We build floor-care appliances for retail brands, and several of them now ask for a cleaner that needs no attention for weeks.
We need a robot vacuum that also mops, with a docking station that charges and empties it.

1. Volume is 60,000 sets a year. The factory cost should stay below 120 euros a set.
2. The robot must pass under furniture with 115 mm of clearance, and drive and turn between legs 380 mm apart. Soft bristles don't count.
3. The station may be 300 mm wide and 360 mm high. With the robot docked, the pair may reach 600 mm from the wall.
4. The set weighs 7.5 kg at most.
5. The robot runs up to 4 hours on a charge at its quietest setting, drives at 0.25 m/s or more, and has at least 2,500 Pa of suction at its fan.
6. It holds 350 ml of dust and 120 ml of water. The station holds 2 litres of dust.
7. It works on hard floors and low carpet, crosses edges of 10 mm, stops at stairs and finds its way in dark rooms.
8. Retailers want ultraviolet treatment of the floor. The light must go out when the robot is lifted.
9. The station runs on 230 V with a CEE 7/17 plug and draws up to 950 W. IEC 60335-2-2 applies, and IEC 61032 probe 19 must not reach moving or live parts.
10. Dust container, mop, main brush and the station's dust must come out without tools. The battery and smaller brushes may need a screwdriver.
11. We have presses, a toolroom, plastic and rubber moulding, welding, painting and board assembly. Our suppliers cover castings, extrusions, turned, headed and sintered parts, springs, foam, motors and batteries.

---

Positions are in mm from the floor under the robot's centre, with its front toward -y.

**1. Loads that size the design**
- I allow 3.2 kg for the robot and 3.5 kg for the station.
- A 35 mm wheel on a 10 mm edge has a lever of √(35² - 25²) = 24.5 mm. With half the filled robot, 3.45 kg, on each wheel that takes 16.9 N × 24.5 mm = 0.41 N m.
- The bag chamber must stand 20 kPa. On its 226 × 102 opening that is 460 N.
- Four hours from 14.4 V × 5.2 Ah = 75 Wh leaves 18.7 W on average.

**2. A round body, with nothing heavy under the bin**
- A square-fronted body would take a longer brush. At this width its corners would sweep 2 × 171 × √2 = 484 mm, so it couldn't turn between legs 380 apart. The round body is 342 across.
- The bin lies at the rear over the water tank. With the 38 mm battery under them as well, the deck would stand at about 118, over the limit before any sensor is added. The battery therefore goes in front, where 0.40 kg × 87 mm outweighs the 0.25 kg of bin and tank contents at 103 mm.
- A camera would be cheaper than a laser scanner but fails in the dark. The scanner looks out between five posts above the deck. The deck is at 80, the turret's top at 101.

**3. Emptying through the back, without a ramp**
- A ramped station could draw dust through the belly. Here tank and mop cover the bin's underside, and a wet pad would stand on the ramp. It would also need one more large moulding.
- The robot backs up to a port at z 42 instead. It stops on two horns, and a silicone lip with about 1.3 mm of bite meets the bin.
- The bin's flap is 43 wide and opens into a funnel of 58.

**4. Wheels that drop but don't bounce**
- Brushed 370 motors with moulded gears serve the cost target better than brushless hub motors. Four stages give 61:1, so 5,000 rpm becomes 82 rpm, or 0.30 m/s.
- The motor's 6 W at 524 rad/s are 11.5 mN m. Through 61:1, at two thirds efficiency, that makes 0.47 N m at the wheel against 0.41 needed.
- At a brief peak of 0.6 N m the last mesh carries 0.6 / 0.0152 = 39.5 N. On a 4.2 mm face with a form factor of 0.25 that is about 47 MPa, below acetal's yield of roughly 65. Tooth fatigue has to be tested.
- The motor lies on the arm's pivot. The 63.7 mm arm swings 30 degrees and lets the wheel drop 30 mm.
- The spring pulls 0.35 N/mm × 42 mm = 14.7 N, which gives 5.7 N at the wheel. That is less than the weight I expect there, so on a level floor the arm rests on its upper stop. This fixes the port's height for docking, at the price of springing on small bumps.

**5. A main brush that follows the floor**
- A fixed brush would lose the floor or carry the robot. This one hangs in a hinged carrier that moves about 1.5 mm down and 5 mm up, and a 30 degree ramp lifts it over edges.
- The 12 W motor gives 13.8 mN m. Through 6.9:1 at 85 % that is 81 mN m against a working load of 50, at 1,200 rpm.
- The drive end runs in a 6801 bearing, the idle end in a 684. A tapered square lets the brush tilt out once the snap-on guard is off.

**6. The lightly loaded axes**
- Side brush: 4.3 mN m × 44 × 0.7 = 0.13 N m against 0.03 needed. Its two middle gears are one piece used twice, so acetal runs on acetal there.
- Laser head: a belt at 6:1 gives 300 rpm and about 13 mN m, for a ball bearing and belt drag.
- Caster: it swivels freely, and its fork's cheeks are sloping skids that lead an edge to the roller.

**7. Water and ultraviolet light**
- A peristaltic pump feeds a trough on the mop plate, and six collars share the water out. Two springs press the plate down with 1.3 N each. A driven mop would add a motor and gears, so the cost aim rules it out.
- UV-C diodes shine through a quartz pane. Drop switches and cliff sensors put them out.

**8. A station that suction holds shut**
- Motor and bag side by side would need a narrow bag in a deep well. I put the 1 kg motor below and the bag above it, which keeps the weight low and the bag within reach.
- The lid lies on top, so the 460 N press it onto its seal. Ribs and a spigot on the top frame hold the chamber's walls out; their stress has to be worked out.
- The slots over the motor are 3 mm wide. Lid and bag switches lie in series with the motor relay's coil.

**9. Materials and processes at 60,000 a year**
- Injection moulding suits the shells, cases and gears. It asks for 0.6 degrees of draft, walls of mostly 2 to 3 mm, and slides for side openings.
- PC-ABS takes the knocks in chassis, arms and bumper strip. ABS does for covers and bin. The station's lower housing is ABS V0, its motor shroud PP V0.
- In the wheel and main brush drives, acetal gears alternate with PA6.
- Motor pinions are hobbed brass, because a plastic one could creep loose on the thin shaft. One pinion serves three motors.
- Axles and hinge pins are cold-headed, seals are pressed silicone or die-cut foam, and charging contacts are stamped.

**10. Bought parts, leads and hoses**
- Motors, fans, scanner, battery, pump, filter, bag, sensors and the 19 V supply are bought.
- The main board sits on the battery bay's roof, with sockets at its edges. Wheel leads end within 9 mm of the pivot axis, so they mostly twist.
- Leads to the top cover and battery have slack for plugging. Two sockets carry the station's leads through its deck.
- Hoses run from tank to pump and from pump to an outlet above the mop.

**Making**
1. Mould the plastic parts; mould tyres over wheels and blades over the brush core.
2. Press the silicone and rubber parts; cut foam and felt.
3. Head, turn, stamp and coil the metal parts.
4. Weld tank to bin, strip to bumper and the two riser halves; populate the boards.

**Assembly and service**
1. Build the wheel, brush and caster modules.
2. Fit caster, sensors, pump and UV parts to the chassis, then the brush drives, wheels, fan and duct.
3. Add the bumper, its guides and the main board; plug the leads.
4. Screw on the finished top cover from below.
5. Add battery, guard, side brush, mop and bin.
6. For the station, fit panel, riser and supply to the base. Add the lower shell with its motor, then chamber, upper shell, bag and lid.
7. In service, bin, mop, guard and bag unclip. Four screws free the battery and one the side brush.

**Check against the brief**
- Volume: met; at a minute a shot, one mould makes 60,000 in 1,000 hours.
- Cost: not costed; a priced parts list must come before release. Brushed motors, the shared pinion, the undriven mop and the missing ramp serve it. The two rear cliff sensors add to it.
- Robot size: met, 342 across and 101 high.
- Station size: met, 260 wide and 324 high; 510 deep with the robot docked, over the cord's grommet.
- Mass: met by estimate, 6.7 kg.
- Run time: to be tested. The fan at its full 25 W would empty the battery in 3 hours by itself, so 4 hours needs low suction and a lightly loaded brush. The brush's working load alone is 6.3 W, so a power budget must be drawn up.
- Speed: met at rated motor speed, 0.30 m/s.
- Suction: met by the fan's 3,000 Pa rating; losses to be tested.
- Capacity: met, about 420 ml of dust, 140 ml of water and a 2.5 litre bag.
- Floors and 10 mm edges: missed on narrow sills, otherwise to be tested. Torque suffices only narrowly, on an assumed efficiency, and the mop's front edge has no ramp. The plate's underside rises from 4 to 6.5 at most, so a narrow 10 mm sill that the wheels have just left stops it. Before release the plate must get a ramp in front, and the belly openings into which its tip can rise; the slope has to be worked out against the grip left on the wheels as it lifts the rear. The model still lacks the ramp and the openings. The side brush's hub hangs at 6 and hits such a sill too; it must be sunk into the belly or get a skid.
- Stairs: to be tested. The front sensors lead the caster roller by 20 mm, or 67 ms at full speed. With these alone, reversing would rely on the map, and a falling robot can hurt someone. Two more cliff sensors therefore look down at the rear, through notches in the mop's edge, and brake the wheels in reverse. They lead the wheels by 114 mm, or 380 ms at full speed. Whether splashes from the pad blind them is to be tested too.
- Dark rooms: met by the laser.
- Ultraviolet: fitted; its effect and the cut-out on lifting are to be tested. Floor passes the 7 mm window in 23 ms, so the dose must be calculated; the cut-out needs a hard-wired path beside the controller's. 
- Mains: power met on paper, 900 W + 19 W / 0.8 = 924 W of 950; the motor's tolerance must stay within the rest. Probe access: missed. The 5.6 mm probe reaches the laser head through the turret's 9.5 mm slot, which needs a clear ring. Conformity and other probe access are to be tested.
- Removal: met; all four unclip by hand.
- Weeks unattended: missed. Tank and pad need hands, and nothing lifts a wet pad off carpet. A water feed, pad wash and lift must be added, or the buyer asked.
- Other weak spots: a full bag ends 1 mm below the lid's ribs, and hard knocks reach the arms' stops unsprung. The bag must be made lower and the stops padded.

design.py (build123d, millimetres) builds the pieces and their assembly, and ends with product, the parts list, where each made piece names the folder of its shop programs. Its other words: bodies: what moves as one, the first standing still; joins: how the copies of a body hold; joints: a tree, each at 0 in the pose drawn; stops: copies that meet at the end of a range; couples: gears, screws, belts and cables; followers: pushed along until they touch; springs: their two ends; cables: drawn only; order: each copy with the way it comes from, and how far; show: about six seconds of the product at work; bends: pressed aside as the other moves; limbs: a latch, tab or flap that bends as part of its piece; yearly: how many are made in a year; spec: the ratings, loads, sizes and flows of such a product; drives: what moves each axis; tools: tool points with their payload. Part 1 of 5:

FILE: design.py
"""Laser robot vacuum with its self-emptying tower. The robot's front is toward -y, its right side toward -x."""
from functools import cache
from math import acos, asin, atan2, cos, degrees, dist, hypot, pi, radians, sin, sqrt, tan

from build123d import *


def polar(radius, angle, origin=(0, 0)):
    return origin[0] + radius * cos(radians(angle)), origin[1] + radius * sin(radians(angle))


def both(*points):
    """Each point on the robot's left (+x), then on its right."""
    return [(side * x, y) for side in SIDES for x, y in points]


# ---------------------------------------------------------------- Moulding practice, fits and screws
SIDES = (1, -1)
WALL, THIN_WALL, THICK_WALL = 2, 1.6, 3
DRAFT = 0.6
LEAN = tan(radians(DRAFT))
PLAY = 0.25  # on the diameter of moulded running fits
PRESS, PIN_PRESS, SOFT_PRESS = 0.08, 0.02, 0.3  # on the diameter: bushes and hexagons; thin pins, trapped at both ends; rubber
GLUE_GAP = 0.1
LAND = 2.8  # the straight part of a moulded seat
SCREW, SMALL_SCREW = 2.9, 2.2  # thread-forming, ISO 7049
BOSS = {SCREW: 6.5, SMALL_SCREW: 5}
PILOT = {SCREW: 2.3, SMALL_SCREW: 1.75}
CLEAR = {SCREW: 3.2, SMALL_SCREW: 2.5}
BACKLASH, SHIFT, PRESSURE_ANGLE = 0.12, 0.3, 20
PIN_D, PIN_L = 2, 14  # gear pins, ISO 2338
HINGE_PIN_D, HINGE_SEAT_D, PIN_HEAD, KNURL_L = 3, 2.96, (5, 1), 2.4  # headed pins, knurled under the head

# ---------------------------------------------------------------- Robot: skin
BODY_R, DECK_Z = 170, 80
COVER_Z = DECK_Z - WALL
CEILING_Z = COVER_Z - WALL
PLATE_R, COVER_FRONT_R, RIM_R, RIM_TOP_Z = 157, 158.5, 161.5, 81.5
SKIRT_Z, BEVEL_Z = 28, 68
SKIRT_END_Y, BUMPER_END_Y = 14, 10
STRIP_R, STRIP_END_Y, STRIP_LOW_Z, STRIP_WIDEST_Z, STRIP_TOP_Z = 171, (-10, -24), 22.5, 27, 36  # its raked ends: foot, top
WINDOW_Y, WINDOW_Z, WINDOW_W, WINDOW_H, WINDOW_BEZEL = -27, 51, 13, 23, 3
BUTTONS, BUTTON_D = both((17, -92)), 17
TURRET_R, TURRET_Z, DISC_R, DISC_T = 39, 101, 36.5, 0.5
WELL_R, COLLAR_Z, SLOT_TOP_Z = 46, 83.5, 93
TURRET_POSTS = [polar(35.5, 270 + 72 * k) for k in range(5)]
VENT_Y, VENT_PITCH, VENT_COUNT, VENT_Z = 46, 5.5, 8, (34, 60)  # on the left flank

# ---------------------------------------------------------------- Robot: chassis
BELLY_Z, BELLY_R = 12, 146
FLOOR_Z = BELLY_Z + THICK_WALL
CHASSIS_R, CHASSIS_FRONT_R, CHASSIS_FRONT_Z = 167.6, 159, 24
COLUMNS, COLUMN_Z = both((46, -120), (84, -60), (153, 24), (80, 128)), 62
BATTERY_Y, BATTERY_SIZE, BATTERY_Z = -86.5, (135, 38, 38), 14
BAY_X, BAY_HALF, BAY_TOP_Z, BATTERY_PAD_T = 68.2, 20, 56, 3
BATTERY_SCREWS = both((32, BATTERY_Y - 25), (32, BATTERY_Y + 25))
BATTERY_LEAD, BATTERY_HOLE = (62.5, BATTERY_Y), (10, 14)  # passes a JST VHR-3N plug
CLIFF_SIZE, CLIFF_EAR, CLIFF_EAR_Z, REAR_CLIFF = (16, 8, 10), (0, -8), 6, (77.5, 114)
CLIFFS = [Pos(side * x, y, z) * Rot(0, 0, turn) for side in SIDES for x, y, z, turn in ((33.5, -145, 21, 180), (117, -62, FLOOR_Z, 0), (*REAR_CLIFF, FLOOR_Z, 0))]  # the front pair leads the caster by 20, the rear pair the wheels by 114
SPEAKER_AT, SPEAKER_R = (92, -88), 14
UV_Y, UV_Z, UV_PANE, UV_SCREW_X, UV_LEAD_X = 25, 20, (70, 12, 1.5), 41, -46.5
PLATE_ANGLE, PLATE_W, PLATE_T, PLATE_LUG_R, PLATE_LUG_Z = 29, 18, 0.5, 169.3, 51
PLATE_LEAD_Z, LEAD_HOLE_D = PLATE_LUG_Z - 7, 2
RECEIVER_ANGLE, RECEIVER_Z = 39, 36
HOMING_X, HOMING_Y, HOMING_W, HOMING_Z, HOMING_PEGS = 19, (156, 166), 8, 70.3, both((2.1, 158.5))  # a pair that looks straight back, over the bin
WALL_SENSOR_X, WALL_LUG_X = (-159, -148), (-154.5, -149.5)
BOARD_X, BOARD_Y, BOARD_Z, BOARD_T = 72, (-113, -52), 59.5, 1.6
BOARD_TONGUE, BOARD_NOTCH = (22, -140), (58, 7.5)
BOARD_SCREWS = both((50, -72), (50, -101))
MAIN_SOCKETS = {  # at the board's edges: x, y and the way that the lead leaves
    **{name: (x, BOARD_Y[1], 90) for name, x in (("roller", 37), ("fan", 25), ("left receiver", 13.5), ("charge", 4), ("laser", -6.5), ("keys", -18),
                                                 ("homing", -30), ("laser motor", -41), ("uv", -49), ("pump", -57), ("right receiver", -66))},
    **{name: (x, BOARD_Y[0], 270) for name, x in (("speaker", 58), ("left front", 32), ("right front", -32), ("brush", -60))},
    "left wheel": (BOARD_X, -70, 0), "left side": (BOARD_X, -103, 0), "right wheel": (-BOARD_X, -70, 180), "right side": (-BOARD_X, -89, 180),
    "battery": (BOARD_NOTCH[0], BATTERY_Y, 0)}
SMALL_BOARD_T, KEY_BOARD_Z, KEY_BOARD_HALF, KEY_SCREW_X, KEY_TRAVEL = 1.2, 68.8, 9, 31, 0.3
KEY_CASE_H, KEY_H, BUTTON_FLANGE_Z = 3.5, 4.3, CEILING_Z - 0.4  # PTS645; the button's float takes up the stack's scatter

# ---------------------------------------------------------------- Robot: bumper guides
BUMPER_TRAVEL, BUMPER_FLOAT, BUMPER_YAW, SEAT_ANGLE = 3, 2, 0.9, 35  # back, sideways, degrees; the V seats turn a side hit into 1.4 at the switches
GUIDE_X, TAB_HALF, TAB_Z, TAB_END_Y = 62, 8.3, (24.2, 29.4), -113.5
SLOT_Y, SLOT_HALF, BLOCK_Y, BLOCK_HALF, GUIDE_SCREW_Y = (-143, -116), 2.7, -127, 3.8, (-124.4, -119.6)
GUIDE_Z, FLANGE_Z, FLANGE_R, WEB_R, WEB_X, HOLD_DOWNS = TAB_Z[1] + 0.2, TAB_Z[0] + THICK_WALL, 162.6, 153, 100, both((80, -132))
SHOE_X, SHOE_L, SHOE_PAD_X, SHOE_PAD_Y = 155, 10, (153, 160), (-16, -12)  # about 110 behind the guides, so that a high hit can't cock the bumper
BUMPER_SWITCH_Y = -145
SWITCH_SIZE, SWITCH_STROKE, SWITCH_PEGS = (5.6, 12, 6.4), 3.5, (3, 9)

# ---------------------------------------------------------------- Robot: wheel modules
TRACK, WHEEL_R, WHEEL_W, RIM_HUB_R, LUGS = 235, 35, 18, 31, 18
WHEEL_STAGES = [(0.5, 12, 28), (0.6, 13, 38), (0.8, 12, 34), (0.8, 12, 38)]  # module, driver, follower: 61 to 1
WHEEL_AXES = [(sum(m * (a + b) / 2 for m, a, b in WHEEL_STAGES[:k]), 0) for k in range(5)]
ARM_L, ARM_X, ARM_TILT, ARM_DROP = WHEEL_AXES[-1][0], 128, 10, 30
PIVOT_Y, PIVOT_Z = polar(ARM_L, 180 - ARM_TILT, (0, WHEEL_R))
CASE_DEPTH, CASE_LID, GEAR_Z, GEAR_H, GEAR_W, CLUSTER_W = 11.7, 1.8, 2.3, 9.1, 4.2, 4
ARM_END_R, SLEEVE_R, SLEEVE_L, PIVOT_BORE_R = 18.4, 14.4, 21, 14.5
ARM_SCREWS = [(13, 12.6), (13, -12.6), (ARM_L + 20, 0)]
LUG_L, LUG_R, LUG_LEAN = 25, 4, ARM_DROP / 2
SPRING_X, SPRING_L, TROUGH_Y = 133.6, 88, (-46, 14)
CATCH_W, CATCH_GAP, EYE_R, EYE_HOLE_R = 2.8, 1.3, 3.1, 0.8  # closed eyes for the spring's hooks
SPRING_Y, SPRING_Z = polar(LUG_L, 90 + LUG_LEAN, (PIVOT_Y + LUG_R + CATCH_GAP, PIVOT_Z))
BUSH, OUTER_BUSH, AXLE_HEX, AXLE_COLLAR_D, JOURNAL_PLAY = (6, 9, 4), (4, 8, 3), 5, 9, 0.06
WELL_X, WELL_Y, HOOD_Z = (106.2, 144.5), (-47, 38.5), 65.3
HOOD_SCREWS = [(149.8, 2), (149.8, -43), (100.7, 30)]
CAP_X, CAP_SCREW_Y = 117, 20.2
DROP_SWITCH = (141.1, -51.4)
MOTOR_SCREW_L, MOTOR_TAP_L = 4, 2.5  # 2 of screw enters each can
MOTOR_370 = dict(d=24.4, length=31, boss=6.4, shaft=2, knurl=2.02, pinion_bore=2, reach=7, holes=17, thread=3)
MOTOR_385 = dict(d=28, length=38, boss=10, shaft=2.3, pinion_bore=2.28, reach=11.5, holes=16, thread=2.5)
MOTOR_300 = dict(d=24.4, length=12.3, boss=6.4, shaft=2, flat=0.5, reach=10, holes=16, thread=2)

# ---------------------------------------------------------------- Robot: caster
CASTER_Y, CASTER_TRAIL, CASTER_R, CASTER_W, CASTER_PIN_L = -132, 7, 11, 14, 20
CASTER_WELL_R, FORK_Z, STEM_D, STEM_COLLAR_D, STEM_COLLAR_Z, STEM_CLIP_Z = 20.5, 24.5, 5, 9, (31, 32.5), 45
SKID_NOSE, SKID_HEEL = (-16.4, 13.5), (0.5, 2.5)  # the cheeks lead a sill from the belly to the roller's tangent

# ---------------------------------------------------------------- Robot: main roller
ROLLER_Y, ROLLER_Z, ROLLER_R, CORE_R, CORE_X, CORE_BORE, ROW_SWEEP = -15, 20.5, 20.5, 10, 80.5, 6.6, 3.5
GROOVE_W, BLADE_T, BRISTLE_X, BAND_X, BAND_R = 1.6, 2.2, 75.5, (77.3, 80.3), 11.5
HOUSING_R, CARRIER_X, CARRIER_Z, GUARD_X = 21.5, 87.5, 6, 60
HINGE_Y, HINGE_Z, TRUNNION_R, SADDLE_X, SADDLE_PITCH = 28, 35.5, 3, 91.3, 6.5
SINK, FLOAT = 2, 7  # degrees: the roller follows the floor 1.5 down and 5 up
GUARD_Z, RAMP_Y, RAMP_ANGLE, RAMP_T, RAMP_TONGUES = 3.5, (-39.5, -43.5, -59.5), 30, 2.2, [(-76, -42), (-22, 22), (42, 76)]  # foot, end, end of the tongues
LIP_T, LIP_Y, LIP_STUDS = 1.2, (-3.6, 0.6, 7.4), [(36 * k, 3.5) for k in range(-2, 3)]  # tip, root, back
THROAT_X, THROAT_HALF, THROAT_END_Y = 36, 6.5, 33
ROLLER_STAGES = [(0.6, 12, 50), (0.8, 18, 30)]  # 6.9 to 1
ROLLER_AXES = [(sum(m * (a + b) / 2 for m, a, b in ROLLER_STAGES[k:]), 0) for k in range(3)]
ROLLER_TRAIN_ANGLE, DOG, DOG_TAPER = 57, 8, 9
ROLLER_EARS = [(19, 21.5), (19, -21.5), (ROLLER_AXES[0][0] + 14.5, 0)]
ROLLER_OPENING = (-93.5, 103.5, -47, 14)

# ---------------------------------------------------------------- Robot: side brush
BRUSH_AT, BRUSH_R, BRUSH_ARMS, BRUSH_ANGLE = (-108, -84), 58, 4, 174
TUFT_D, TUFT_ROOT, TUFT_KNEE, TUFT_DROOP, BRISTLE_R, HUB_Z = 2.6, 7, 23, 20, 0.5, 8.8
BRUSH_STAGES = [(0.5, 12, 40), (0.5, 11, 40), (0.5, 11, 40)]  # 44 to 1
BRUSH_AXES = [(0, 0)]
for (module, driver, follower), turn in zip(BRUSH_STAGES[::-1], (5, -40, -100)):
    BRUSH_AXES.insert(0, polar(module * (driver + follower) / 2, turn, BRUSH_AXES[0]))
BRUSH_CASE_Z, BRUSH_DEPTH, BRUSH_GEAR_W, BRUSH_STEP, BRUSH_SQUARE = 18, 11.8, 2.7, 3.3, 5
BRUSH_DRIVE_GEAR_Z, BRUSH_PIN_Z = THIN_WALL + 0.3, -1.3
BRUSH_EARS = [(-1, -21), (28, 8), (29, -36)]

# ---------------------------------------------------------------- Robot: laser, fan, bin and mop
LASER_Z, LASER_MOTOR_X, BELT_Z, BELT_D, HEAD_PULLEY_R, MOTOR_PULLEY_R = 63, -48, 70.5, 1.5, 25.5, 4.25
LASER_SCREWS = both((33, 33), (33, -33))
FAN_AT, FAN_R, FAN_Z = (101, 79), 30, (28, 52)
FAN_SCREWS = [polar(36, angle, FAN_AT) for angle in (105, 225, 350)]
DUCT_MOUTH_X, DUCT_HALF, DUCT_Z = 67.9, 20, (53, 67)
BIN_X, BIN_Y, BIN_Z, BIN_WALL, BIN_R, BIN_CORNER_R = 66, (40, 166.5), (27, 66), 1.8, 169.3, 5
BIN_LID_Z, BIN_SEAL_T, BIN_SEAL_W, VENT_GASKET_T, BIN_OUT = 67, 1.5, 3.1, 2, 150
BIN_AXIS, BIN_LUG_X, BIN_LUG_L, BIN_KNUCKLE_R = (36.5, 63), 52, 5, 3
HASP_Y, HASP_W, HASP_T, HASP_Z, HASP_RECESS, HASP_BITE, HASP_LIFT = 138, 14, 1.5, (51, 54.5, 60), 3, 0.7, 6  # z: tip, catching edge, top of the loop
BAY_WALL_X, BIN_NOTCH_Z, BIN_STOP_Y, BIN_STOP_Z = 66.3, 69.5, BIN_Y[0] + 0.2, 26.5
PORT_W, PORT_H, PORT_Z = 40, 16, 42
THROAT_LIP = [(BIN_Y[0] + 1.4, 20), (BIN_Y[0] + 0.95, 50)]  # longer below, where the floating carrier draws it off the bin
FLAP_T, FLAP_STUD_X, FLAP_STUD_D = 1.2, 14, 2.5
INLET_STUD_Z, OUTLET_STUD_Z = 50, 53.5
FILTER_X, FILTER_Y, FILTER_Z, LEDGE_Y = 62.8, (54, 106), (45, 55), (64, 96)
LATCH_HALF, LATCH_Y, LATCH_Z, LATCH_T, LATCH_SCREW_Y = 9, 109, 61.8, 2.5, 114
KEEPER_Y, KEEPER_HALF, LATCH_BITE, LATCH_PLAY, FINGER_HALF, FINGER_Z = 157.7, 12, 1.4, 0.6, 24, 77.5
VALVE_X, VALVE_Z, VALVE_D, FILLER_X, FILLER_Z, FILLER_D = -54, 19.6, 5, 48, 21.5, 7
AIR_VALVE_AT, AIR_VALVE_D = (-42, 20.5), 4
SPIGOT_SCREW, SPIGOT_Z, SPIGOT_D, HOSE_D, BARB_D = (VALVE_X - 6.5, BIN_Y[0] - 6), 20, 3, 3, 2.2
PUMP_AT, PUMP_SCREW_X, PUMP_Z, BARBS = (-90, 84), 15.5, 22, [(6, 6), (-6, 16)]
DRIP_AT = (-117, 62)
MOP_Y, MOP_R, MOP_Z, MOP_FLOAT = 46, 150, (4, 6), (-1.5, 2.5)
MOP_HOOK_X, MOP_HOOK_Y, MOP_HOOK_L, MOP_HOOK_BEND = 88, 100, (10.3, 16), 4  # left and right are unlike, so that the plate goes on one way only
MOP_HOOK_Z, MOP_RIB_Z = FLOOR_Z - MOP_FLOAT[0] + 0.5, BELLY_Z - MOP_FLOAT[1]
MOP_SPRINGS, MOP_SEAT_Z = both((50, MOP_HOOK_Y)), BELLY_Z + 0.8
MOP_SPRING = dict(wire=0.5, outer=9, active_coils=3, free_length=11.3, fitted_length=MOP_SEAT_Z - MOP_Z[1], ends="closed")  # 1.3 N each: 3.4 N on the pad with its weight

# ---------------------------------------------------------------- Tower, about the middle of its plan
TOWER_Y, TOWER_X, TOWER_D, TOWER_R = 272, 130, 89, 46
FOOT_Z, FOOT_BEVEL, SEAM_Z, RIM_Z, LID_Z = 2, 1.2, 156, 317, (317.5, 324)
PANEL_Z, PANEL_END_Y = 110, -51
RECESS_X, RECESS_BACK_X, RECESS_Y = 100, 82, -50
NOZZLE_X, NOZZLE_Y, NOZZLE_Z, FOREHEAD_LEAN, FOREHEAD_BEVEL = 36, -64, (16, 61, 81), 8, 3.5
GRILLE_Y, GRILLE_PITCH, GRILLE_W, GRILLE_COUNT, GRILLE_ROWS = -44, 7, 4.4, 8, [(63, 83.5), (85.5, 106)]
LIGHT_Z, LIGHT_SIZE, NOTCH_X, NOTCH_DEPTH = 167.5, (3, 7.5), 20, 4
# Inside and back of the tower
BASE_Z = FOOT_Z + THICK_WALL
DECK_UNDER_Z = SEAM_Z - THICK_WALL
DOCKED = 34
NOZZLE_LIP_Y = BIN_Y[1] + DOCKED - TOWER_Y - 1.5
FUNNEL_X, FUNNEL_H, FUNNEL_Y, SOCKET_L = 29, 20, (-50, -41), 7  # 7.5 of room at each side of the bin's flap
TOWER_COLUMNS, TOWER_COLUMN_Z = both((105, 62), (112, -46)), 78
FEET = both((84, 72), (104, -63))
PANEL_SCREWS, PANEL_BOSS_Y = both((58, 16)), -39
DOCK_BOARD_SCREWS, DOCK_BOARD_X, DOCK_BOARD_Z = both((47, 68), (47, 98)), 52, (62, 104)
BEACONS, LENSES, LENS_SIZE = both((4, 93)), both((9.5, 91)), (12, 10)  # each beam reaches 3 degrees past the middle: where both are seen is the way in
DOCK_SOCKETS = {"supply": (DOCK_BOARD_X, 83, 0), "lid": (-30, DOCK_BOARD_Z[1], 90), "bag": (30, DOCK_BOARD_Z[1], 90), "contacts": (0, DOCK_BOARD_Z[0], 270)}  # x, z, way
DECK_SOCKETS, DECK_SOCKET_SIZE = [(8, -76), (63, 68)], (14, 7, 10)
HORN_X, HORN_Y, HORN_Z = 74, -84.8, (3.5, 56)  # the docked robot stops on them
LEAF_X, LEAF_W, LEAF_T, LEAF_Y, LEAF_SCREW_Z, LEAF_ROOT_Z = 86, 7, 0.3, -76.5, 11.5, 15
LEAF_NOSE_Y, LEAF_NOSE_Z, LEAF_WINDOW_Z, LEAF_FLUSH = -94.85, (44, 47), (22, 52.5), 17  # docked it gives 5.5 at 0.9 N; flush with the horn it has 470 MPa
RISER_X, RISER_HALF, RISER_Y, RISER_TOP_Z, RISER_END_Y, NOSE_L, NOSE_WALL = 25, 12, 66, 275, 33, 12, 1.8
BLOWER_AT, BLOWER_R, BLOWER_Z, SHROUD_R, SHROUD_Z = (-76, 8), 42, (48, 146), 48.5, 39
SHROUD_TOP_Z, MOUNT_GRIP, STRETCH = DECK_UNDER_Z - 8, 0.2, 0.975  # soft sleeves are made 2.5 % under size
SHROUD_SCREWS = [polar(53, angle, BLOWER_AT) for angle in (85, 275, 335)]
FRAME_Z = RIM_Z - THICK_WALL
CHAMBER_X, CHAMBER_Y, CHAMBER_Z = 120, (-70, 46), (159, FRAME_Z - 1)
CHAMBER_RIBS, CHAMBER_RIB_T, CHAMBER_RIB_DRAFT = [(-10, (26.5, 52, 82)), (12, (42, 62, 94))], 3.9, 0.52  # depth and x, front and rear; for 20 kPa
MOTOR_SLOT_W, MOTOR_SLOT_PITCH, MOTOR_GRILLE_R, KERB_R, BAG_Z = 3, 5, 22.5, 30.6, (176, 314)  # the slots stop a child's finger (IEC 61032, probe 19)
RISER_FLANGE_Y, RISER_FLANGE_T, RISER_SCREW_X = CHAMBER_Y[1] + 2.6, 2.8, 33.5
HANDLE_X, HANDLE_Y, HANDLE_Z = 20, 14, (300, 313)
LID_SWITCH_AT, BAG_SWITCH_AT, PRESSURE_SWITCH_AT = (70, -76), (33, 251), (-33, 251)  # (x, y) on the rim; (x, z) in the rear wall
PUSH_D, PUSH_L, PUSH_TIP, PUSH_STROKE, NIPPLE_D, PRESSURE_SWITCH_L = 8, 12, 2, 3, 4, 10
CHAMBER_FEET, CHAMBER_EARS = both((96, -44), (26, 20)), both((60, -76), (80, 52.5))
LID_AXIS, LID_OPEN, LUG_X, KNUCKLE_W, KNUCKLE_PITCH, KNUCKLE_R, REBATE_Y = (80, 312), 100, 72, 4, 4.2, 4, 73
LID_PIN_L, LID_PIN_X = 12, LUG_X + KNUCKLE_PITCH + KNUCKLE_W / 2
LID_SEAL_T, BEAD_W, BEAD_BITE = 3, 0.9, 0.75  # the seal pushes back with 12 N at the magnets, which pull 20
MAGNETS, MAGNET, MAGNET_SUNK = both((36, -76)), (8, 3), 0.1
LID_BACK_Y = TOWER_D - (LID_Z[0] - FOOT_Z) * LEAN
REBATE_Z = LID_AXIS[1] - (LID_BACK_Y - LID_AXIS[0]) * tan(radians(LID_OPEN / 2)) - 0.03  # the open lid rests on its edge
SUPPLY_AT, SUPPLY_SIZE, SUPPLY_Z, SUPPLY_SCREW_X = (76, 9), (64, 70, 30), 13, 37
CORD_X, CORD_Z, CORD_D, CORD_GRIP_D, CLAMP_Y, CLAMP_PITCH = 60, 12, 6, 5.2, 74, 8
HANK_X, HANK_Y, HANK_TURNS, HANK_PITCH = (10, 164), (122, 239), 3, 7


# ================================================================ Sketches
def rect(x0, x1, y0, y1, r=0):
    with BuildSketch() as outline:
        with Locations(((x0 + x1) / 2, (y0 + y1) / 2)):
            Rectangle(abs(x1 - x0), abs(y1 - y0))
        if r:
            fillet(outline.vertices(), r)
    return outline.sketch


def rects(w, h, centres=((0, 0),), r=0):
    return Sketch() + [rect(x - w / 2, x + w / 2, y - h / 2, y + h / 2, r) for x, y in centres]


def discs(r, centres=((0, 0),)):
    with BuildSketch() as outline:
        with Locations(*centres):
            Circle(r)
    return outline.sketch


def polygon(*corners):
    """A corner is (x, y), or (x, y, r) if it is rounded."""
    with BuildSketch() as outline:
        with BuildLine():
            Polyline(*[corner[:2] for corner in corners], close=True)
        make_face()
        for x, y, r in [corner for corner in corners if len(corner) == 3 and corner[2]]:
            fillet(outline.vertices().sort_by_distance((x, y))[0], r)
    return outline.sketch


def hull(*circles):
    """A band round the circles (x, y, r), which are listed anticlockwise."""
    pairs = list(zip(circles, circles[1:] + circles[:1]))
    normals = [degrees(atan2(b[1] - a[1], b[0] - a[0]) - acos((a[2] - b[2]) / dist(a[:2], b[:2]))) for a, b in pairs]
    with BuildSketch() as outline:
        with BuildLine():
            for (a, b), before, after in zip(pairs, normals[-1:] + normals, normals):
                ThreePointArc(polar(a[2], before, a), polar(a[2], before + (after - before) % 360 / 2, a), polar(a[2], after, a))
                Line(polar(a[2], after, a), polar(b[2], after, b))
        make_face()
    return outline.sketch


def hexagon(across_flats):
    return polygon(*[polar(across_flats / sqrt(3), 60 * k) for k in range(6)])


def tip_radius(module, teeth, shift):
    return module * (teeth / 2 + 1 + shift - max(shift, 0) / 3)


def involute(module, teeth, shift):
    """A spur gear with a tooth on the x axis."""
    alpha, pitch = radians(PRESSURE_ANGLE), module * teeth / 2
    base, tip, root = pitch * cos(alpha), tip_radius(module, teeth, shift), pitch - module * (1.25 - shift)
    foot = max(base, root)

    def half(r):
        roll = acos(min(base / r, 1))
        return degrees((pi / 2 + 2 * shift * tan(alpha)) / teeth - BACKLASH / 4 / pitch + tan(alpha) - alpha - tan(roll) + roll)

    corners = []
    with BuildSketch() as outline:
        with BuildLine():
            for k in range(teeth):
                at, step = 360 * k / teeth, 360 / teeth
                rise, fall = [[polar(r, at + way * half(r)) for r in (foot, (foot + tip) / 2, tip)] for way in (-1, 1)]
                corners += [Edge.make_three_point_arc(*rise), Edge.make_line(rise[2], fall[2]), Edge.make_three_point_arc(*fall[::-1])]
                gap = [fall[0], polar(foot, at + step - half(foot))]
                if foot - root > 0.05:
                    gap[1:1] = [polar(root, at + half(foot)), polar(root, at + step - half(foot))]
                corners += [Edge.make_line(a, b) for a, b in zip(gap, gap[1:])]
            add(corners)
        make_face()
    return outline.sketch


# ================================================================ Features
def prism(outline, start, end, axis="Z", lean=DRAFT):
    """The outline, drawn at start on the axis and extruded to end; it narrows toward end by the draft.
    An outline across X is drawn in (y, z), one across Y in (x, z)."""
    plane = {"X": Plane.YZ.offset(start), "Y": Plane.XZ.offset(-start), "Z": Plane.XY.offset(start)}[axis]
    way = Vector(*[(end - start) * (axis == name) for name in "XYZ"])
    solids = []
    for face in outline.faces():
        with BuildPart() as feature:
            extrude(plane * face, amount=way.length, dir=way.normalized())
            if lean:
                walls = feature.faces().filter_by(lambda f: abs(f.normal_at().dot(way)) < 1e-3)
                draft(walls, Plane(plane.origin, z_dir=way), lean)
        solids += feature.part.solids()
    return Part(solids)


def pad(outline, start, end, axis="Z", lean=DRAFT):
    add(prism(outline, start, end, axis, lean))


def pocket(outline, start, end, axis="Z", lean=DRAFT):
    add(prism(outline, start, end, axis, lean), mode=Mode.SUBTRACT)


def trim(outline, start, end, axis="Z", lean=DRAFT):
    add(prism(outline, start, end, axis, lean), mode=Mode.INTERSECT)


def hole(outline, start, end, axis="Z"):
    """Through a thin wall, or a small seat: no draft."""
    pocket(outline, start, end, axis, 0)


def waisted(outline, start, waist, end):
    """A long seat that is cored from both ends: a straight land at the waist, and draft toward each mouth."""
    hole(outline, waist - LAND / 2, waist + LAND / 2)
    pocket(outline, waist - LAND / 2, start, lean=-DRAFT)
    pocket(outline, waist + LAND / 2, end, lean=-DRAFT)


def revolved(*corners, at=((0, 0),)):
    """The profile (r, z), revolved about an upright axis at each of the points."""
    with BuildPart() as feature:
        revolve(Plane.XZ * polygon(*corners), Axis.Z)
    return Part([Pos(point) * feature.part.solid() for point in at])


def pilots(points, mouth, end, screw, axis="Z"):
    pocket(discs(PILOT[screw] / 2 + 0.03, points), mouth, end, axis)


def bosses(points, root, tip, screw, floor=0.5, axis="Z"):
    """Screw bosses with cored pilot holes, which end so far above the root."""
    way = 1 if tip > root else -1
    pad(discs(BOSS[screw] / 2, points), tip, root, axis, -DRAFT)
    pilots(points, tip, root + way * floor, screw, axis)


def columns(points, foot, top):
    """Hollow columns; the screw goes in from below and bears under the top."""
    pad(discs(4.9, points), top, foot + 1, lean=-DRAFT)
    pocket(discs(3.2, points), top - THICK_WALL, foot - 1, lean=-DRAFT)
    hole(discs(CLEAR[SCREW] / 2, points), top - THICK_WALL, top)


def cross_posts(points, root, tip):
    pad(rects(6, 2.1, points) + rects(2.1, 6, points), root, tip)


def shifted(points, origin):
    return [(x + origin[0], y + origin[1]) for x, y in points]


def bent_strip(path, thickness, radius, width):
    """Sheet of that width along x; path: its middle line in (y, z), with the inner radius at every corner."""
    with BuildPart() as strip:
        with BuildSketch(Plane.YZ):
            with BuildLine():
                FilletPolyline(*path, radius=radius + thickness / 2)
                offset(amount=thickness / 2, side=Side.BOTH, kind=Kind.ARC)
            make_face()
            for end, near in ((path[0], path[1]), (path[-1], path[-2])):
                with Locations(Location(end, degrees(atan2(end[1] - near[1], end[0] - near[0])))):
                    Rectangle(thickness, 2 * thickness, align=(Align.MIN, Align.CENTER), mode=Mode.SUBTRACT)
        extrude(amount=width / 2, both=True)
    return strip.part


# ================================================================ Robot: chassis and skin
def under_belly(rise=0):
    """All that lies below the belly and its chamfer."""
    return revolved((0, 0), (0, BELLY_Z + rise), (BELLY_R, BELLY_Z + rise), (BELLY_R + 42, BELLY_Z + 32 + rise), (BELLY_R + 42, 0))


def around(angle):
    """Turns what is drawn straight behind the centre to so many degrees left and right of it."""
    return [Rot(0, 0, -side * angle) for side in SIDES]


def battery_outline(grow):
    half = BAY_HALF + 1.6 + grow
    return rect(-BAY_X - 1.6 - grow, BAY_X + 1.6 + grow, BATTERY_Y - half, BATTERY_Y + half, 3 + grow) + discs(4.5 + grow, BATTERY_SCREWS)


def make_chassis():
    root = BELLY_Z + 1
    with BuildPart() as chassis:
        # Dish, cut back in front for the bumper
        add(revolved((0, BELLY_Z), (CHASSIS_R, BELLY_Z), (CHASSIS_R, SKIRT_Z + 2),
                     (CHASSIS_R - 2.1, SKIRT_Z + 2), (BELLY_R - 0.8, FLOOR_Z), (0, FLOOR_Z)))
        pocket(rect(-180, 180, -180, SKIRT_END_Y + 1), 40, CHASSIS_FRONT_Z)
        hole(rect(-180, 180, -180, SKIRT_END_Y + 0.5) - discs(CHASSIS_FRONT_R), BELLY_Z, CHASSIS_FRONT_Z)
        # Bay for the bin, with its stops
        pocket(rect(-BAY_WALL_X - 1, BAY_WALL_X + 1, 100, 180), 40, FLOOR_Z)
        hole(rect(-BAY_WALL_X, BAY_WALL_X, 100, 180) - discs(BELLY_R + 1.5), BELLY_Z, FLOOR_Z)
        pad(rects(2.6, 130, both((BAY_WALL_X + 1.3, BIN_Y[0] + 62.6))) & discs(CHASSIS_R - 3), root, 60)
        pocket(rects(20, 52, [(BAY_WALL_X, FAN_AT[1])]), 61, DUCT_Z[0] - 5)
        for inner, outer in ((FILLER_X + 7, BAY_WALL_X + 1), (VALVE_X + 8, -BAY_WALL_X - 1)):
            pad(rect(inner, outer, BIN_STOP_Y - 2.8, BIN_STOP_Y), root, BIN_STOP_Z)
        pocket(rects(5, 8, [(VALVE_X, BIN_Y[0])]), VALVE_Z - 2.5, BIN_STOP_Z, lean=-DRAFT)
        pocket(rects(VALVE_D + 3, 2, [(VALVE_X, BIN_STOP_Y + 0.2)]), FLOOR_Z, BIN_STOP_Z, lean=-DRAFT)
        # Wheel wells
        for side in SIDES:
            pad(rect(side * (WELL_X[0] - 2.3), side * (WELL_X[1] + 2.3), WELL_Y[0], WELL_Y[1] + 2.3) - rect(side * WELL_X[0], side * WELL_X[1], -60, WELL_Y[1]), root, PIVOT_Z)
            hole(rect(side * (WELL_X[0] + 0.3), side * (WELL_X[1] - 0.3), WELL_Y[0] - 9, WELL_Y[1] - 0.3, 1)
                 + rect(side * ARM_X, side * (WELL_X[1] - 0.3), WELL_Y[0] - 10.5, WELL_Y[0], 1), BELLY_Z, SKIRT_Z)
        webs = [(WELL_X[1] + 3.2 if x > CAP_X else WELL_X[0] - 3.2, y) for x, y in [*HOOD_SCREWS, COLUMNS[2]]]
        pad(rects(4, BOSS[SCREW] - 0.5, both(*webs)), PIVOT_Z, root, lean=-DRAFT)
        bosses(both(*HOOD_SCREWS), root, PIVOT_Z, SCREW, floor=21)
        pocket(discs(1.7, both(*HOOD_SCREWS)), BELLY_Z, root + 19)
        # Battery bay, open below, and the posts of the main board on its roof
        pad(battery_outline(WALL), root, FLOOR_Z + WALL)
        pad(rects(2 * BAY_X + 4.6, 2 * BAY_HALF + 4.6, [(0, BATTERY_Y)], 4), root, BAY_TOP_Z)
        pad(discs(BOSS[SCREW] / 2, BATTERY_SCREWS), 25, root, lean=-DRAFT)
        pad(discs(BOSS[SMALL_SCREW] / 2, BOARD_SCREWS), BOARD_Z, BAY_TOP_Z - 1, lean=-DRAFT)
        pad(rects(2.2, 3.4, both((GUIDE_X, TAB_END_Y + BUMPER_TRAVEL + 1.55))), root, TAB_Z[1])  # the bumper's rear stops
        hole(battery_outline(0), BELLY_Z, BATTERY_Z)
        pocket(rects(2 * BAY_X, 2 * BAY_HALF, [(0, BATTERY_Y)], 1.7), BELLY_Z, BAY_TOP_Z - WALL)
        pilots(BATTERY_SCREWS, BATTERY_Z, 23.5, SCREW)
        pilots(BOARD_SCREWS, BOARD_Z, BAY_TOP_Z - 3, SMALL_SCREW)
        pocket(rects(*BATTERY_HOLE, [BATTERY_LEAD], 1), BAY_TOP_Z - 3, BOARD_Z)
        # Caster well and stem bearing
        pad(discs(CASTER_WELL_R + 2.4, [(0, CASTER_Y)]), root, STEM_COLLAR_Z[1] + THICK_WALL)
        pad(rect(-7.5, 7.5, CASTER_Y + CASTER_WELL_R - 1, BATTERY_Y - BAY_HALF - 1), BATTERY_Z + 0.5, STEM_COLLAR_Z[1] + THICK_WALL)
        pad(discs(4.8, [(0, CASTER_Y)]), STEM_COLLAR_Z[1], STEM_CLIP_Z - 0.2)
        pocket(discs(CASTER_WELL_R, [(0, CASTER_Y)]), BELLY_Z, STEM_COLLAR_Z[1])
        pocket(discs(STEM_D / 2 + 0.1, [(0, CASTER_Y)]), STEM_CLIP_Z, STEM_COLLAR_Z[1], lean=-DRAFT)
        # Roller opening and the saddles of its carrier
        hole(rect(*ROLLER_OPENING, 2) + [rect(left - 1, right + 1, RAMP_Y[2] - 2, ROLLER_Y, 1) for left, right in RAMP_TONGUES], BELLY_Z, FLOOR_Z)
        saddles = both((SADDLE_X, HINGE_Y - SADDLE_PITCH), (SADDLE_X, HINGE_Y + SADDLE_PITCH))
        pad(rects(2.6, 2 * SADDLE_PITCH, both((SADDLE_X, HINGE_Y))), root, HINGE_Z)
        bosses(saddles, root, HINGE_Z, SMALL_SCREW, floor=13)
        hole(discs(TRUNNION_R + PLAY / 2, [(HINGE_Y, HINGE_Z)]), -SADDLE_X - 3, SADDLE_X + 3, "X")
        # Bumper rails, guide bosses, and the pads under its shoes
        pad(rects(1.8, 26, both((GUIDE_X - 7, -128), (GUIDE_X + 7, -128))) + rects(1.6, 18, both((GUIDE_X, -135))), root, TAB_Z[0])
        bosses(both(*[(GUIDE_X, y) for y in GUIDE_SCREW_Y]), root, TAB_Z[0], SMALL_SCREW, floor=2)
        pad(Sketch() + [rect(*[side * x for x in SHOE_PAD_X], *SHOE_PAD_Y) for side in SIDES], TAB_Z[0], root, lean=-DRAFT)
        # Cliff sensor pockets and windows
        for place in CLIFFS:
            x, y, z = place.position
            pad(rects(CLIFF_SIZE[0] + 3.8, CLIFF_SIZE[1] + 3.8, [(x, y)], 1), root, z + CLIFF_EAR_Z)
            pocket(rects(CLIFF_SIZE[0] + 0.2, CLIFF_SIZE[1] + 0.2, [(x, y)]), z, z + CLIFF_EAR_Z, lean=-DRAFT)
            bosses([tuple((place * Pos(CLIFF_EAR)).position)[:2]], root, z + CLIFF_EAR_Z, SMALL_SCREW, floor=z - root + 0.2)
            pocket(rects(12, 5, [(x, y)], 1), z, BELLY_Z, lean=-DRAFT)
        # Side brush drive
        bosses(shifted(BRUSH_EARS, BRUSH_AT), root, BRUSH_CASE_Z + BRUSH_DEPTH - WALL, SMALL_SCREW, floor=7)
        hole(discs(5.8, [BRUSH_AT]), BELLY_Z, FLOOR_Z + 1)
        # Speaker seat and sound holes
        pad(discs(SPEAKER_R + 1.7, [SPEAKER_AT]) - discs(SPEAKER_R - 1.5, [SPEAKER_AT]), root, FLOOR_Z + WALL)
        pad(discs(SPEAKER_R + 1.7, [SPEAKER_AT]) - discs(SPEAKER_R + 0.1, [SPEAKER_AT]), root, FLOOR_Z + 6)
        hole(discs(1.25, [SPEAKER_AT] + [polar(6.5, 60 * k, SPEAKER_AT) for k in range(6)]), BELLY_Z, FLOOR_Z)
        # Ultraviolet window and the posts of its board
        pad(rects(UV_PANE[0] + 3.6, UV_PANE[1] + 3.6, [(0, UV_Y)], 1) - rects(UV_PANE[0] + 1, UV_PANE[1] + 1, [(0, UV_Y)]), root, FLOOR_Z + UV_PANE[2])
        hole(rects(UV_PANE[0] - 6, UV_PANE[1] - 5, [(0, UV_Y)], 2), BELLY_Z, FLOOR_Z)
        bosses(both((UV_SCREW_X, UV_Y)), root, UV_Z, SMALL_SCREW, floor=0.6)
        # Fan, pump and spigot posts, socket for the drip hose, slots for the mop's hooks and seats for its springs
        bosses([SPIGOT_SCREW], root, SPIGOT_Z, SMALL_SCREW, floor=1)
        bosses(FAN_SCREWS, root, FAN_Z[1] - 4, SCREW, floor=22)
        pocket(discs(1.7, FAN_SCREWS), BELLY_Z, root + 20)
        bosses(shifted(both((PUMP_SCREW_X, 0)), PUMP_AT), root, PUMP_Z, SMALL_SCREW, floor=0.6)
        pad(discs(2.8, [DRIP_AT]), root, FLOOR_Z + 6)
        pocket(discs((HOSE_D - SOFT_PRESS) / 2, [DRIP_AT]), FLOOR_Z, FLOOR_Z + 6, lean=-DRAFT)
        hole(discs(0.7, [DRIP_AT]), BELLY_Z, FLOOR_Z)
        hole(Sketch() + [rects(4, length + 0.3, [(side * MOP_HOOK_X, MOP_HOOK_Y)]) for side, length in zip(SIDES, MOP_HOOK_L)], BELLY_Z, FLOOR_Z)
        hole(discs(MOP_SPRING["outer"] / 2 + 0.3, MOP_SPRINGS), BELLY_Z, MOP_SEAT_Z)
        # Lugs for the charging plates, the docking receivers and the wall sensor
        for place in around(PLATE_ANGLE):
            pad(place * rect(-PLATE_W / 2, PLATE_W / 2, PLATE_LUG_R - 2.4, PLATE_LUG_R), PLATE_LUG_Z, SKIRT_Z, lean=-DRAFT)
        for place in around(RECEIVER_ANGLE):
            pad(place * rect(-1.1, 1.1, 158, 165), RECEIVER_Z + 2, root, lean=-DRAFT)
        pad(rect(*WALL_LUG_X, WINDOW_Y - 1, WINDOW_Y + 1), PIVOT_Z, root, lean=-DRAFT)
        # Columns for the top cover, and floor ribs
        columns(COLUMNS, BELLY_Z, COLUMN_Z)
        pad(rects(32, 1.6, both((88.5, 43))), root, FLOOR_Z + 5)
        add(under_belly(), mode=Mode.SUBTRACT)
    return chassis.part


def flank(foot_z):
    """Section of the robot's outer wall and rim, the same for the bumper and the rear skirt."""
    foot, knee = BODY_R - (foot_z - SKIRT_Z) * tan(radians(1)), BODY_R - (BEVEL_Z - SKIRT_Z) * tan(radians(1))
    outside = [(foot, foot_z), (knee, BEVEL_Z), (knee - 2.2, RIM_TOP_Z, 2.2), (RIM_R, RIM_TOP_Z, 0.8)]
    inside = [(knee - 3.9, RIM_TOP_Z - WALL, 0.6), (knee - WALL, BEVEL_Z - 0.2), (foot - WALL, foot_z)]
    return outside, inside


def skirt_side_view():
    return polygon((SKIRT_END_Y, 20), (180, 20), (180, RIM_TOP_Z + 0.01), (SKIRT_END_Y + 0.7, RIM_TOP_Z + 0.01, 2.5))


def skirt_notches():
    """Openings for the bin, a finger on its latch with a homing receiver at each side, the charging plates and the receivers"""
    return [prism(rect(-BIN_X - 1, BIN_X + 1, 140, 180), SKIRT_Z, BIN_NOTCH_Z), prism(rect(-FINGER_HALF, FINGER_HALF, RIM_R + 2.5, 179), BIN_NOTCH_Z - 1, FINGER_Z),
            *[prism(place * rects(PLATE_W + 1, 12, [(0, BODY_R)]), SKIRT_Z, PLATE_LUG_Z + PLATE_T + 0.7) for place in around(PLATE_ANGLE)],
            *[prism(place * rects(9, 12, [(0, BODY_R)]), SKIRT_Z, RECEIVER_Z + 5.3) for place in around(RECEIVER_ANGLE)]]


def make_top_cover():
    outside, inside = flank(SKIRT_Z)
    with BuildPart() as cover:
        # Rear half: skirt and raised rim
        add(revolved((0, CEILING_Z), (0, COVER_Z), (RIM_R - 0.1, COVER_Z), *outside[::-1], *inside[::-1], (RIM_R + 2, RIM_TOP_Z - WALL), (RIM_R + 1.8, CEILING_Z)))
        trim(skirt_side_view(), -180, 180, "X", 0)
        # Front half: the deck's edge lies inside the bumper
        pad(discs(COVER_FRONT_R), CEILING_Z, COVER_Z, lean=0)
        lip = (discs(COVER_FRONT_R) - discs(COVER_FRONT_R - WALL)) & rect(-180, 180, -180, SKIRT_END_Y)
        pad(lip - rects(360, 56, [(0, PIVOT_Y)]), CEILING_Z, CEILING_Z - 3, lean=0)
        # Turret collar
        add(revolved((31, COLLAR_Z - WALL), (31, COLLAR_Z), (TURRET_R + 0.4, COLLAR_Z, 1), (TURRET_R + 0.5, COLLAR_Z - 2), (TURRET_R + 1.7, COLLAR_Z - 2.3, 0.6),
                     (TURRET_R + 1.9, COVER_Z), (TURRET_R + 1.9, CEILING_Z), (TURRET_R - 1, CEILING_Z), (TURRET_R - 1.2, COLLAR_Z - WALL)))
        hole(discs(TURRET_R - 1), CEILING_Z, COVER_Z)
        hole(discs(CLEAR[SMALL_SCREW] / 2, TURRET_POSTS), COVER_Z, COLLAR_Z)
        # A blend at each side of each of the turret's posts rounds the windows' lower corners
        blends = Sketch() + [polygon(*[(side * y, COLLAR_Z + z, r) for y, z, r in ((1.85, -0.5, 0), (6.5, -0.5, 0), (2.9, 0.2, 1.9), (2.85, 2, 0), (1.9, 2, 0))]) for side in SIDES]
        blends = prism(blends, 30, TURRET_R, "X", 0) & prism(discs(TURRET_R - 0.7) - discs(TURRET_R - 1.8), COVER_Z, SLOT_TOP_Z, lean=0)
        add([Rot(0, 0, degrees(atan2(y, x))) * blends for x, y in TURRET_POSTS])
        hole(discs(BUTTON_D / 2 + 0.15, BUTTONS), CEILING_Z, COVER_Z)
        # Bosses, and ribs that keep the bin down
        bosses(COLUMNS, CEILING_Z, COLUMN_Z, SCREW)
        bosses(LASER_SCREWS, CEILING_Z, LASER_Z + WALL, SCREW)
        bosses(both((KEY_SCREW_X, BUTTONS[0][1])), CEILING_Z, KEY_BOARD_Z + SMALL_BOARD_T, SMALL_SCREW, floor=0)
        pad(rects(1.4, 104, both((50, 98), (20, 98))), CEILING_Z, BIN_NOTCH_Z)
        pad(rect(-KEEPER_HALF, KEEPER_HALF, KEEPER_Y, KEEPER_Y + WALL), CEILING_Z, BIN_NOTCH_Z)  # keeper of the bin's latch
        pad(discs(1 + PRESS / 2, both(*shifted(HOMING_PEGS, (HOMING_X, 0)))), CEILING_Z, CEILING_Z - 3, lean=0)
        # Posts that keep the bumper down, and the switches and the wall sensor on their pegs
        switch_mid = SWITCH_SIZE[1] / 2
        cross_posts(HOLD_DOWNS, CEILING_Z, FLANGE_Z + 0.3)
        cross_posts(both((GUIDE_X, BUMPER_SWITCH_Y + switch_mid)), CEILING_Z, GUIDE_Z + WALL + SWITCH_SIZE[2] + 0.3)
        pad(rects(1.4, 8, both((DROP_SWITCH[0], DROP_SWITCH[1] + switch_mid))), CEILING_Z, HOOD_Z + SWITCH_SIZE[2] + 0.3)
        pad(rects(5, 1.6, [(-151.5, WINDOW_Y + 4.5)]), CEILING_Z, WINDOW_Z + 11.3)
        add([*skirt_notches(), exhaust_vents()], mode=Mode.SUBTRACT)
    return cover.part


def exhaust_vents():
    return prism(rects(3.2, VENT_Z[1] - VENT_Z[0], [(VENT_Y + k * VENT_PITCH, sum(VENT_Z) / 2) for k in range(VENT_COUNT)], 1.2), BODY_R, 135, "X")


def make_top_plate():
    with BuildPart() as plate:
        add(revolved((WELL_R - 2.6, COVER_Z), (WELL_R - 2.5, COVER_Z + 0.7), (WELL_R, DECK_Z), (PLATE_R - 0.6, DECK_Z), (PLATE_R - 0.03, DECK_Z - 0.6), (PLATE_R, COVER_Z)))
        hole(discs(BUTTON_D / 2 + 0.8, BUTTONS), COVER_Z, DECK_Z)
    return plate.part

def make_turret_cap():
    top, inner = TURRET_Z - DISC_T, TURRET_R - WALL
    with BuildPart() as cap:
        add(revolved((0, top), (DISC_R + 0.1, top), (DISC_R + 0.1, TURRET_Z), (DISC_R + 1, TURRET_Z), (TURRET_R - 0.1, TURRET_Z - 1.6), (TURRET_R, SLOT_TOP_Z),
                     (inner, SLOT_TOP_Z), (inner - 0.1, top - WALL, 1), (0, top - WALL)))
        # Five posts carry it over the scanning slot, with a blend under the band
        for x, y in TURRET_POSTS:
            arch = polygon((-1.7, COLLAR_Z), (1.7, COLLAR_Z), (1.85, SLOT_TOP_Z, 2.5), (5, SLOT_TOP_Z), (5, SLOT_TOP_Z + 0.5), (-5, SLOT_TOP_Z + 0.5), (-5, SLOT_TOP_Z), (-1.85, SLOT_TOP_Z, 2.5))
            band = prism(discs(TURRET_R - 0.3) - discs(inner + 0.1), SLOT_TOP_Z + 0.5, COLLAR_Z)
            add(Rot(0, 0, degrees(atan2(y, x))) * (prism(arch, 30, TURRET_R + 1, "X", 0) & band))
        bosses(TURRET_POSTS, top - WALL, COLLAR_Z, SMALL_SCREW, floor=5)
    return cap.part


def make_turret_disc():
    with BuildPart() as disc:
        pad(discs(DISC_R), 0, DISC_T, lean=0)
    return disc.part


def make_button():
    r, top, flange, stem = BUTTON_D / 2, DECK_Z + 0.2, BUTTON_FLANGE_Z, KEY_BOARD_Z + SMALL_BOARD_T + KEY_H
    with BuildPart() as button:
        add(revolved((0, top), (r - 0.05, top, 0.6), (r, flange), (r + 1.5, flange), (r + 1.5, flange - 1.2), (r - 1.4, flange - 1.2),
                     (r - 1.5, top - THIN_WALL), (1.5, top - THIN_WALL), (1.4, stem), (0, stem)))
    return button.part


def window_outline(grow=0):
    r, straight = WINDOW_W / 2 + grow, (WINDOW_H - WINDOW_W) / 2
    return hull((WINDOW_Y, WINDOW_Z - straight, r), (WINDOW_Y, WINDOW_Z + straight, r))


BUMPER_FOOT_Z = SKIRT_Z - 1


def bumper_side_view(foot_r):
    return polygon((-180, BUMPER_FOOT_Z), (BUMPER_END_Y, BUMPER_FOOT_Z, foot_r), (BUMPER_END_Y - 0.6, RIM_TOP_Z + 0.01, 2.5), (-180, RIM_TOP_Z + 0.01))


def strip_side_view(grow=0):
    foot, top = [y + grow for y in STRIP_END_Y]
    return prism(polygon((-200, 0), (foot + 0.3, 0), (foot, FLANGE_Z), (top, STRIP_TOP_Z), (-200, STRIP_TOP_Z)), -200, 200, "X", 0)


def strip_step():
    """What the lower strip takes of the bumper's wall"""
    return strip_side_view(0.5) - prism(discs(STRIP_R - 2.1), STRIP_TOP_Z - 2.5, DECK_Z, lean=0)


def window_hole():
    return prism(window_outline(), -160, -175, "X", -DRAFT)


def make_bumper():
    outside, inside = flank(BUMPER_FOOT_Z)
    with BuildPart() as bumper:
        add(revolved(*outside, (RIM_R, RIM_TOP_Z - WALL), *inside))
        trim(bumper_side_view(3), -180, 180, "X", 0)
        add(strip_step(), mode=Mode.SUBTRACT)
        # Wall sensor window with its sunk bezel
        add(window_hole(), mode=Mode.SUBTRACT)
        add(Pos(0, WINDOW_Y, 0) * Rot(0, 0, degrees(atan2(-WINDOW_Y, BODY_R))) * Pos(0, -WINDOW_Y, 0)
            * prism(window_outline(WINDOW_BEZEL + 1.6), -168.2, -166.4, "X", 62), mode=Mode.SUBTRACT)
    return bumper.part


def inner_wall(z):
    return BODY_R - WALL - (z - SKIRT_Z) * tan(radians(1)), z


def make_sensor_window():
    wall = [inner_wall(WINDOW_Z - 20), inner_wall(WINDOW_Z + 20)]
    with BuildPart() as pane:
        add(revolved(*wall, *[(r - 1.2, z) for r, z in wall[::-1]]))
        trim(window_outline(2.5), -175, -150, "X", 0)
    return pane.part


def vee(half):
    """The rear end of a guide block and of its slot: the springs centre the bumper in it."""
    shoulder = SLOT_Y[1] - half * tan(radians(SEAT_ANGLE))
    return [(half, shoulder), (0, SLOT_Y[1]), (-half, shoulder)]


def make_bumper_strip():
    low, high = TAB_Z
    with BuildPart() as strip:
        add(revolved((FLANGE_R, low), (165.6, low), (165.8, STRIP_LOW_Z), (168, STRIP_LOW_Z), (STRIP_R - 0.5, STRIP_WIDEST_Z - 1.6, 3), (STRIP_R, STRIP_WIDEST_Z), (STRIP_R - 0.1, STRIP_TOP_Z - 0.9),
                     (STRIP_R - 0.9, STRIP_TOP_Z), (STRIP_R - 2.1, STRIP_TOP_Z), (STRIP_R - 2.2, FLANGE_Z), (FLANGE_R + 0.05, FLANGE_Z)))
        pad(Sketch() + [rect(side * SHOE_X, side * (FLANGE_R + 1), STRIP_END_Y[0] - SHOE_L, STRIP_END_Y[0] + 1) for side in SIDES], low, FLANGE_Z)  # shoes
        add(strip_side_view(), mode=Mode.INTERSECT)
        # A web under each hold-down; two slotted tabs, each with a finger for its switch
        pad((discs(FLANGE_R + 1) - discs(WEB_R)) & (rect(-WEB_X, -GUIDE_X, -180, 0) + rect(GUIDE_X, WEB_X, -180, 0)), low, FLANGE_Z)
        add(prism(rects(2 * TAB_HALF, 50, both((GUIDE_X, TAB_END_Y - 25))), low, high) & revolved((0, low), (RIM_R + 5, low), (STRIP_R - 1.2, FLANGE_Z), (STRIP_R - 1.2, high), (0, high)))
        pocket(rects(2 * TAB_HALF - 6, 20, both((GUIDE_X, SLOT_Y[0] - 12.6))) & discs(STRIP_R - 3.2), FLANGE_Z, high, lean=-DRAFT)
        wide, front = BLOCK_HALF + BUMPER_FLOAT, [(SLOT_HALF, SLOT_Y[0]), (SLOT_HALF, SLOT_Y[0] + 3)]
        edge = [*front, (wide, BLOCK_Y - BUMPER_TRAVEL - 2)]
        slot = polygon(*edge, *vee(wide), *[(-x, y) for x, y in edge[::-1]])
        pocket(Sketch() + [Pos(side * GUIDE_X, 0) * slot for side in SIDES], low, high, lean=-DRAFT)
        pad(rects(7, 2.4, both((GUIDE_X, BUMPER_SWITCH_Y - SWITCH_STROKE - 1.1))), low, GUIDE_Z + WALL + SWITCH_SIZE[2])
    return strip.part


def switch_pegs(x, y, z):
    pad(discs(1 + PRESS / 2, [(x, y + along) for along in SWITCH_PEGS]), z, z + 3, lean=0)


def make_bumper_guide():
    with BuildPart() as guide:
        pad(rect(0.3 - TAB_HALF, TAB_HALF - 0.3, BUMPER_SWITCH_Y, TAB_END_Y - 0.5, 1.5), GUIDE_Z, GUIDE_Z + WALL, lean=0)
        block = polygon((-BLOCK_HALF, BLOCK_Y - 1.5), (BLOCK_HALF, BLOCK_Y - 1.5), *vee(BLOCK_HALF))
        pad(block - rect(0.1 - SLOT_HALF, SLOT_HALF - 0.1, BLOCK_Y - 2, BLOCK_Y), GUIDE_Z, TAB_Z[0])  # with the spring's seat in front
        hole(discs(CLEAR[SMALL_SCREW] / 2, [(0, y) for y in GUIDE_SCREW_Y]), TAB_Z[0], GUIDE_Z + WALL)
        switch_pegs(0, BUMPER_SWITCH_Y, GUIDE_Z + WALL)
    return guide.part


def make_battery_cover():
    with BuildPart() as cover:
        pad(battery_outline(-0.3), BELLY_Z, BATTERY_Z, lean=0)
        hole(discs(CLEAR[SCREW] / 2, BATTERY_SCREWS), BELLY_Z, BATTERY_Z)
    return cover.part


def make_battery_pad():
    with BuildPart() as foam:
        pad(rects(80, 24, r=2), 0, BATTERY_PAD_T, lean=0)
    return foam.part


PLATE_PATH = [(PLATE_LUG_R + 0.35, PLATE_LUG_Z - 13), (PLATE_LUG_R + 0.35, PLATE_LUG_Z + 0.4), (PLATE_LUG_R - 2.75, PLATE_LUG_Z + 0.4), (PLATE_LUG_R - 2.75, PLATE_LUG_Z - 10)]


def make_charging_plate():  # a clip over its lug; the lead is soldered to the inner leg
    with BuildPart() as plate:
        add(bent_strip(PLATE_PATH, PLATE_T, PLATE_T, PLATE_W))
        hole(discs(LEAD_HOLE_D / 2, [(0, PLATE_LEAD_Z)]), PLATE_LUG_R - 4, PLATE_LUG_R - 1, "Y")
    return plate.part


# ================================================================ Robot: gears
def cluster_gear(wheel_stage, pinion_stage, width, height, shifts=(-SHIFT, SHIFT)):
    """A wheel with the next stage's pinion on top; it runs on a steel pin."""
    with BuildPart() as gear:
        pad(involute(wheel_stage[0], wheel_stage[2], shifts[0]), 0, width, lean=0)
        pad(involute(pinion_stage[0], pinion_stage[1], shifts[1]), width, height, lean=0)
        root = wheel_stage[0] * (wheel_stage[2] / 2 - 1.6)
        if root > 8:
            pocket(discs(root - 2) - discs(3.2), 0, width - 2, lean=3)
        hole(discs((PIN_D + 0.2) / 2), 0, height)
    return gear.part


def pinion(stage, motor):
    with BuildPart() as gear:
        pad(involute(stage[0], stage[1], SHIFT), 0, GEAR_W, lean=0)
        hole(discs(motor["pinion_bore"] / 2), 0, GEAR_W)
    return gear.part


def make_pinion():
    return pinion(WHEEL_STAGES[0], MOTOR_370)


def make_roller_pinion():
    return pinion(ROLLER_STAGES[0], MOTOR_385)


def make_first_gear():
    return cluster_gear(*WHEEL_STAGES[0:2], CLUSTER_W, GEAR_H)


def make_second_gear():
    return cluster_gear(*WHEEL_STAGES[1:3], CLUSTER_W, GEAR_H)


def make_third_gear():
    return cluster_gear(*WHEEL_STAGES[2:4], CLUSTER_W, GEAR_H)


def make_axle_gear():
    module, _, teeth = WHEEL_STAGES[3]
    with BuildPart() as gear:
        pad(involute(module, teeth, -SHIFT), 0, GEAR_W, lean=0)
        pad(discs(5), GEAR_W, GEAR_H)
        pocket(discs(11.5) - discs(5), 0, GEAR_W - 2.2, lean=3)
        waisted(hexagon(AXLE_HEX - PRESS), 0, GEAR_W, GEAR_H)
    return gear.part


def make_roller_gear():
    return cluster_gear(*ROLLER_STAGES, CLUSTER_W, GEAR_H, (-SHIFT, 0))


def make_roller_drive_gear():
    module, _, teeth = ROLLER_STAGES[1]
    with BuildPart() as gear:
        pad(involute(module, teeth, 0), GEAR_Z + 0.2, GEAR_Z + GEAR_W, lean=0)
        pad(discs(7), GEAR_Z + 0.2, WALL, lean=0)
        pad(discs(6 + PRESS / 4), WALL, WALL - 5, lean=0)  # seat of bearing 6801
        pad(discs(5.9), WALL - 5, -5, lean=0)
        pad(rects(DOG, DOG, r=1.2), -5, -10.5, lean=DOG_TAPER)  # tapered, so that the roller tilts out
        pad(discs(2), GEAR_Z + GEAR_W, CASE_DEPTH + CASE_LID)
        pocket(discs(2.2), -10.5, GEAR_Z + 2)
    return gear.part


def make_brush_gear():
    return cluster_gear(*BRUSH_STAGES[0:2], BRUSH_GEAR_W, 2 * BRUSH_STEP - 0.3)


def make_brush_drive_gear():
    module, _, teeth = BRUSH_STAGES[2]
    face, neck = BRUSH_DRIVE_GEAR_Z, HUB_Z + 2.8 - BRUSH_CASE_Z
    with BuildPart() as gear:
        pad(involute(module, teeth, -SHIFT), face, face + BRUSH_GEAR_W, lean=0)
        pad(discs(1.5), face + BRUSH_GEAR_W, BRUSH_DEPTH + THIN_WALL)
        pad(discs(3.7), face, neck)
        pad(rects(BRUSH_SQUARE, BRUSH_SQUARE, r=0.5), neck, neck - 3.2, lean=0)
        pilots([(0, 0)], neck - 3.2, face - 1, SMALL_SCREW)
    return gear.part
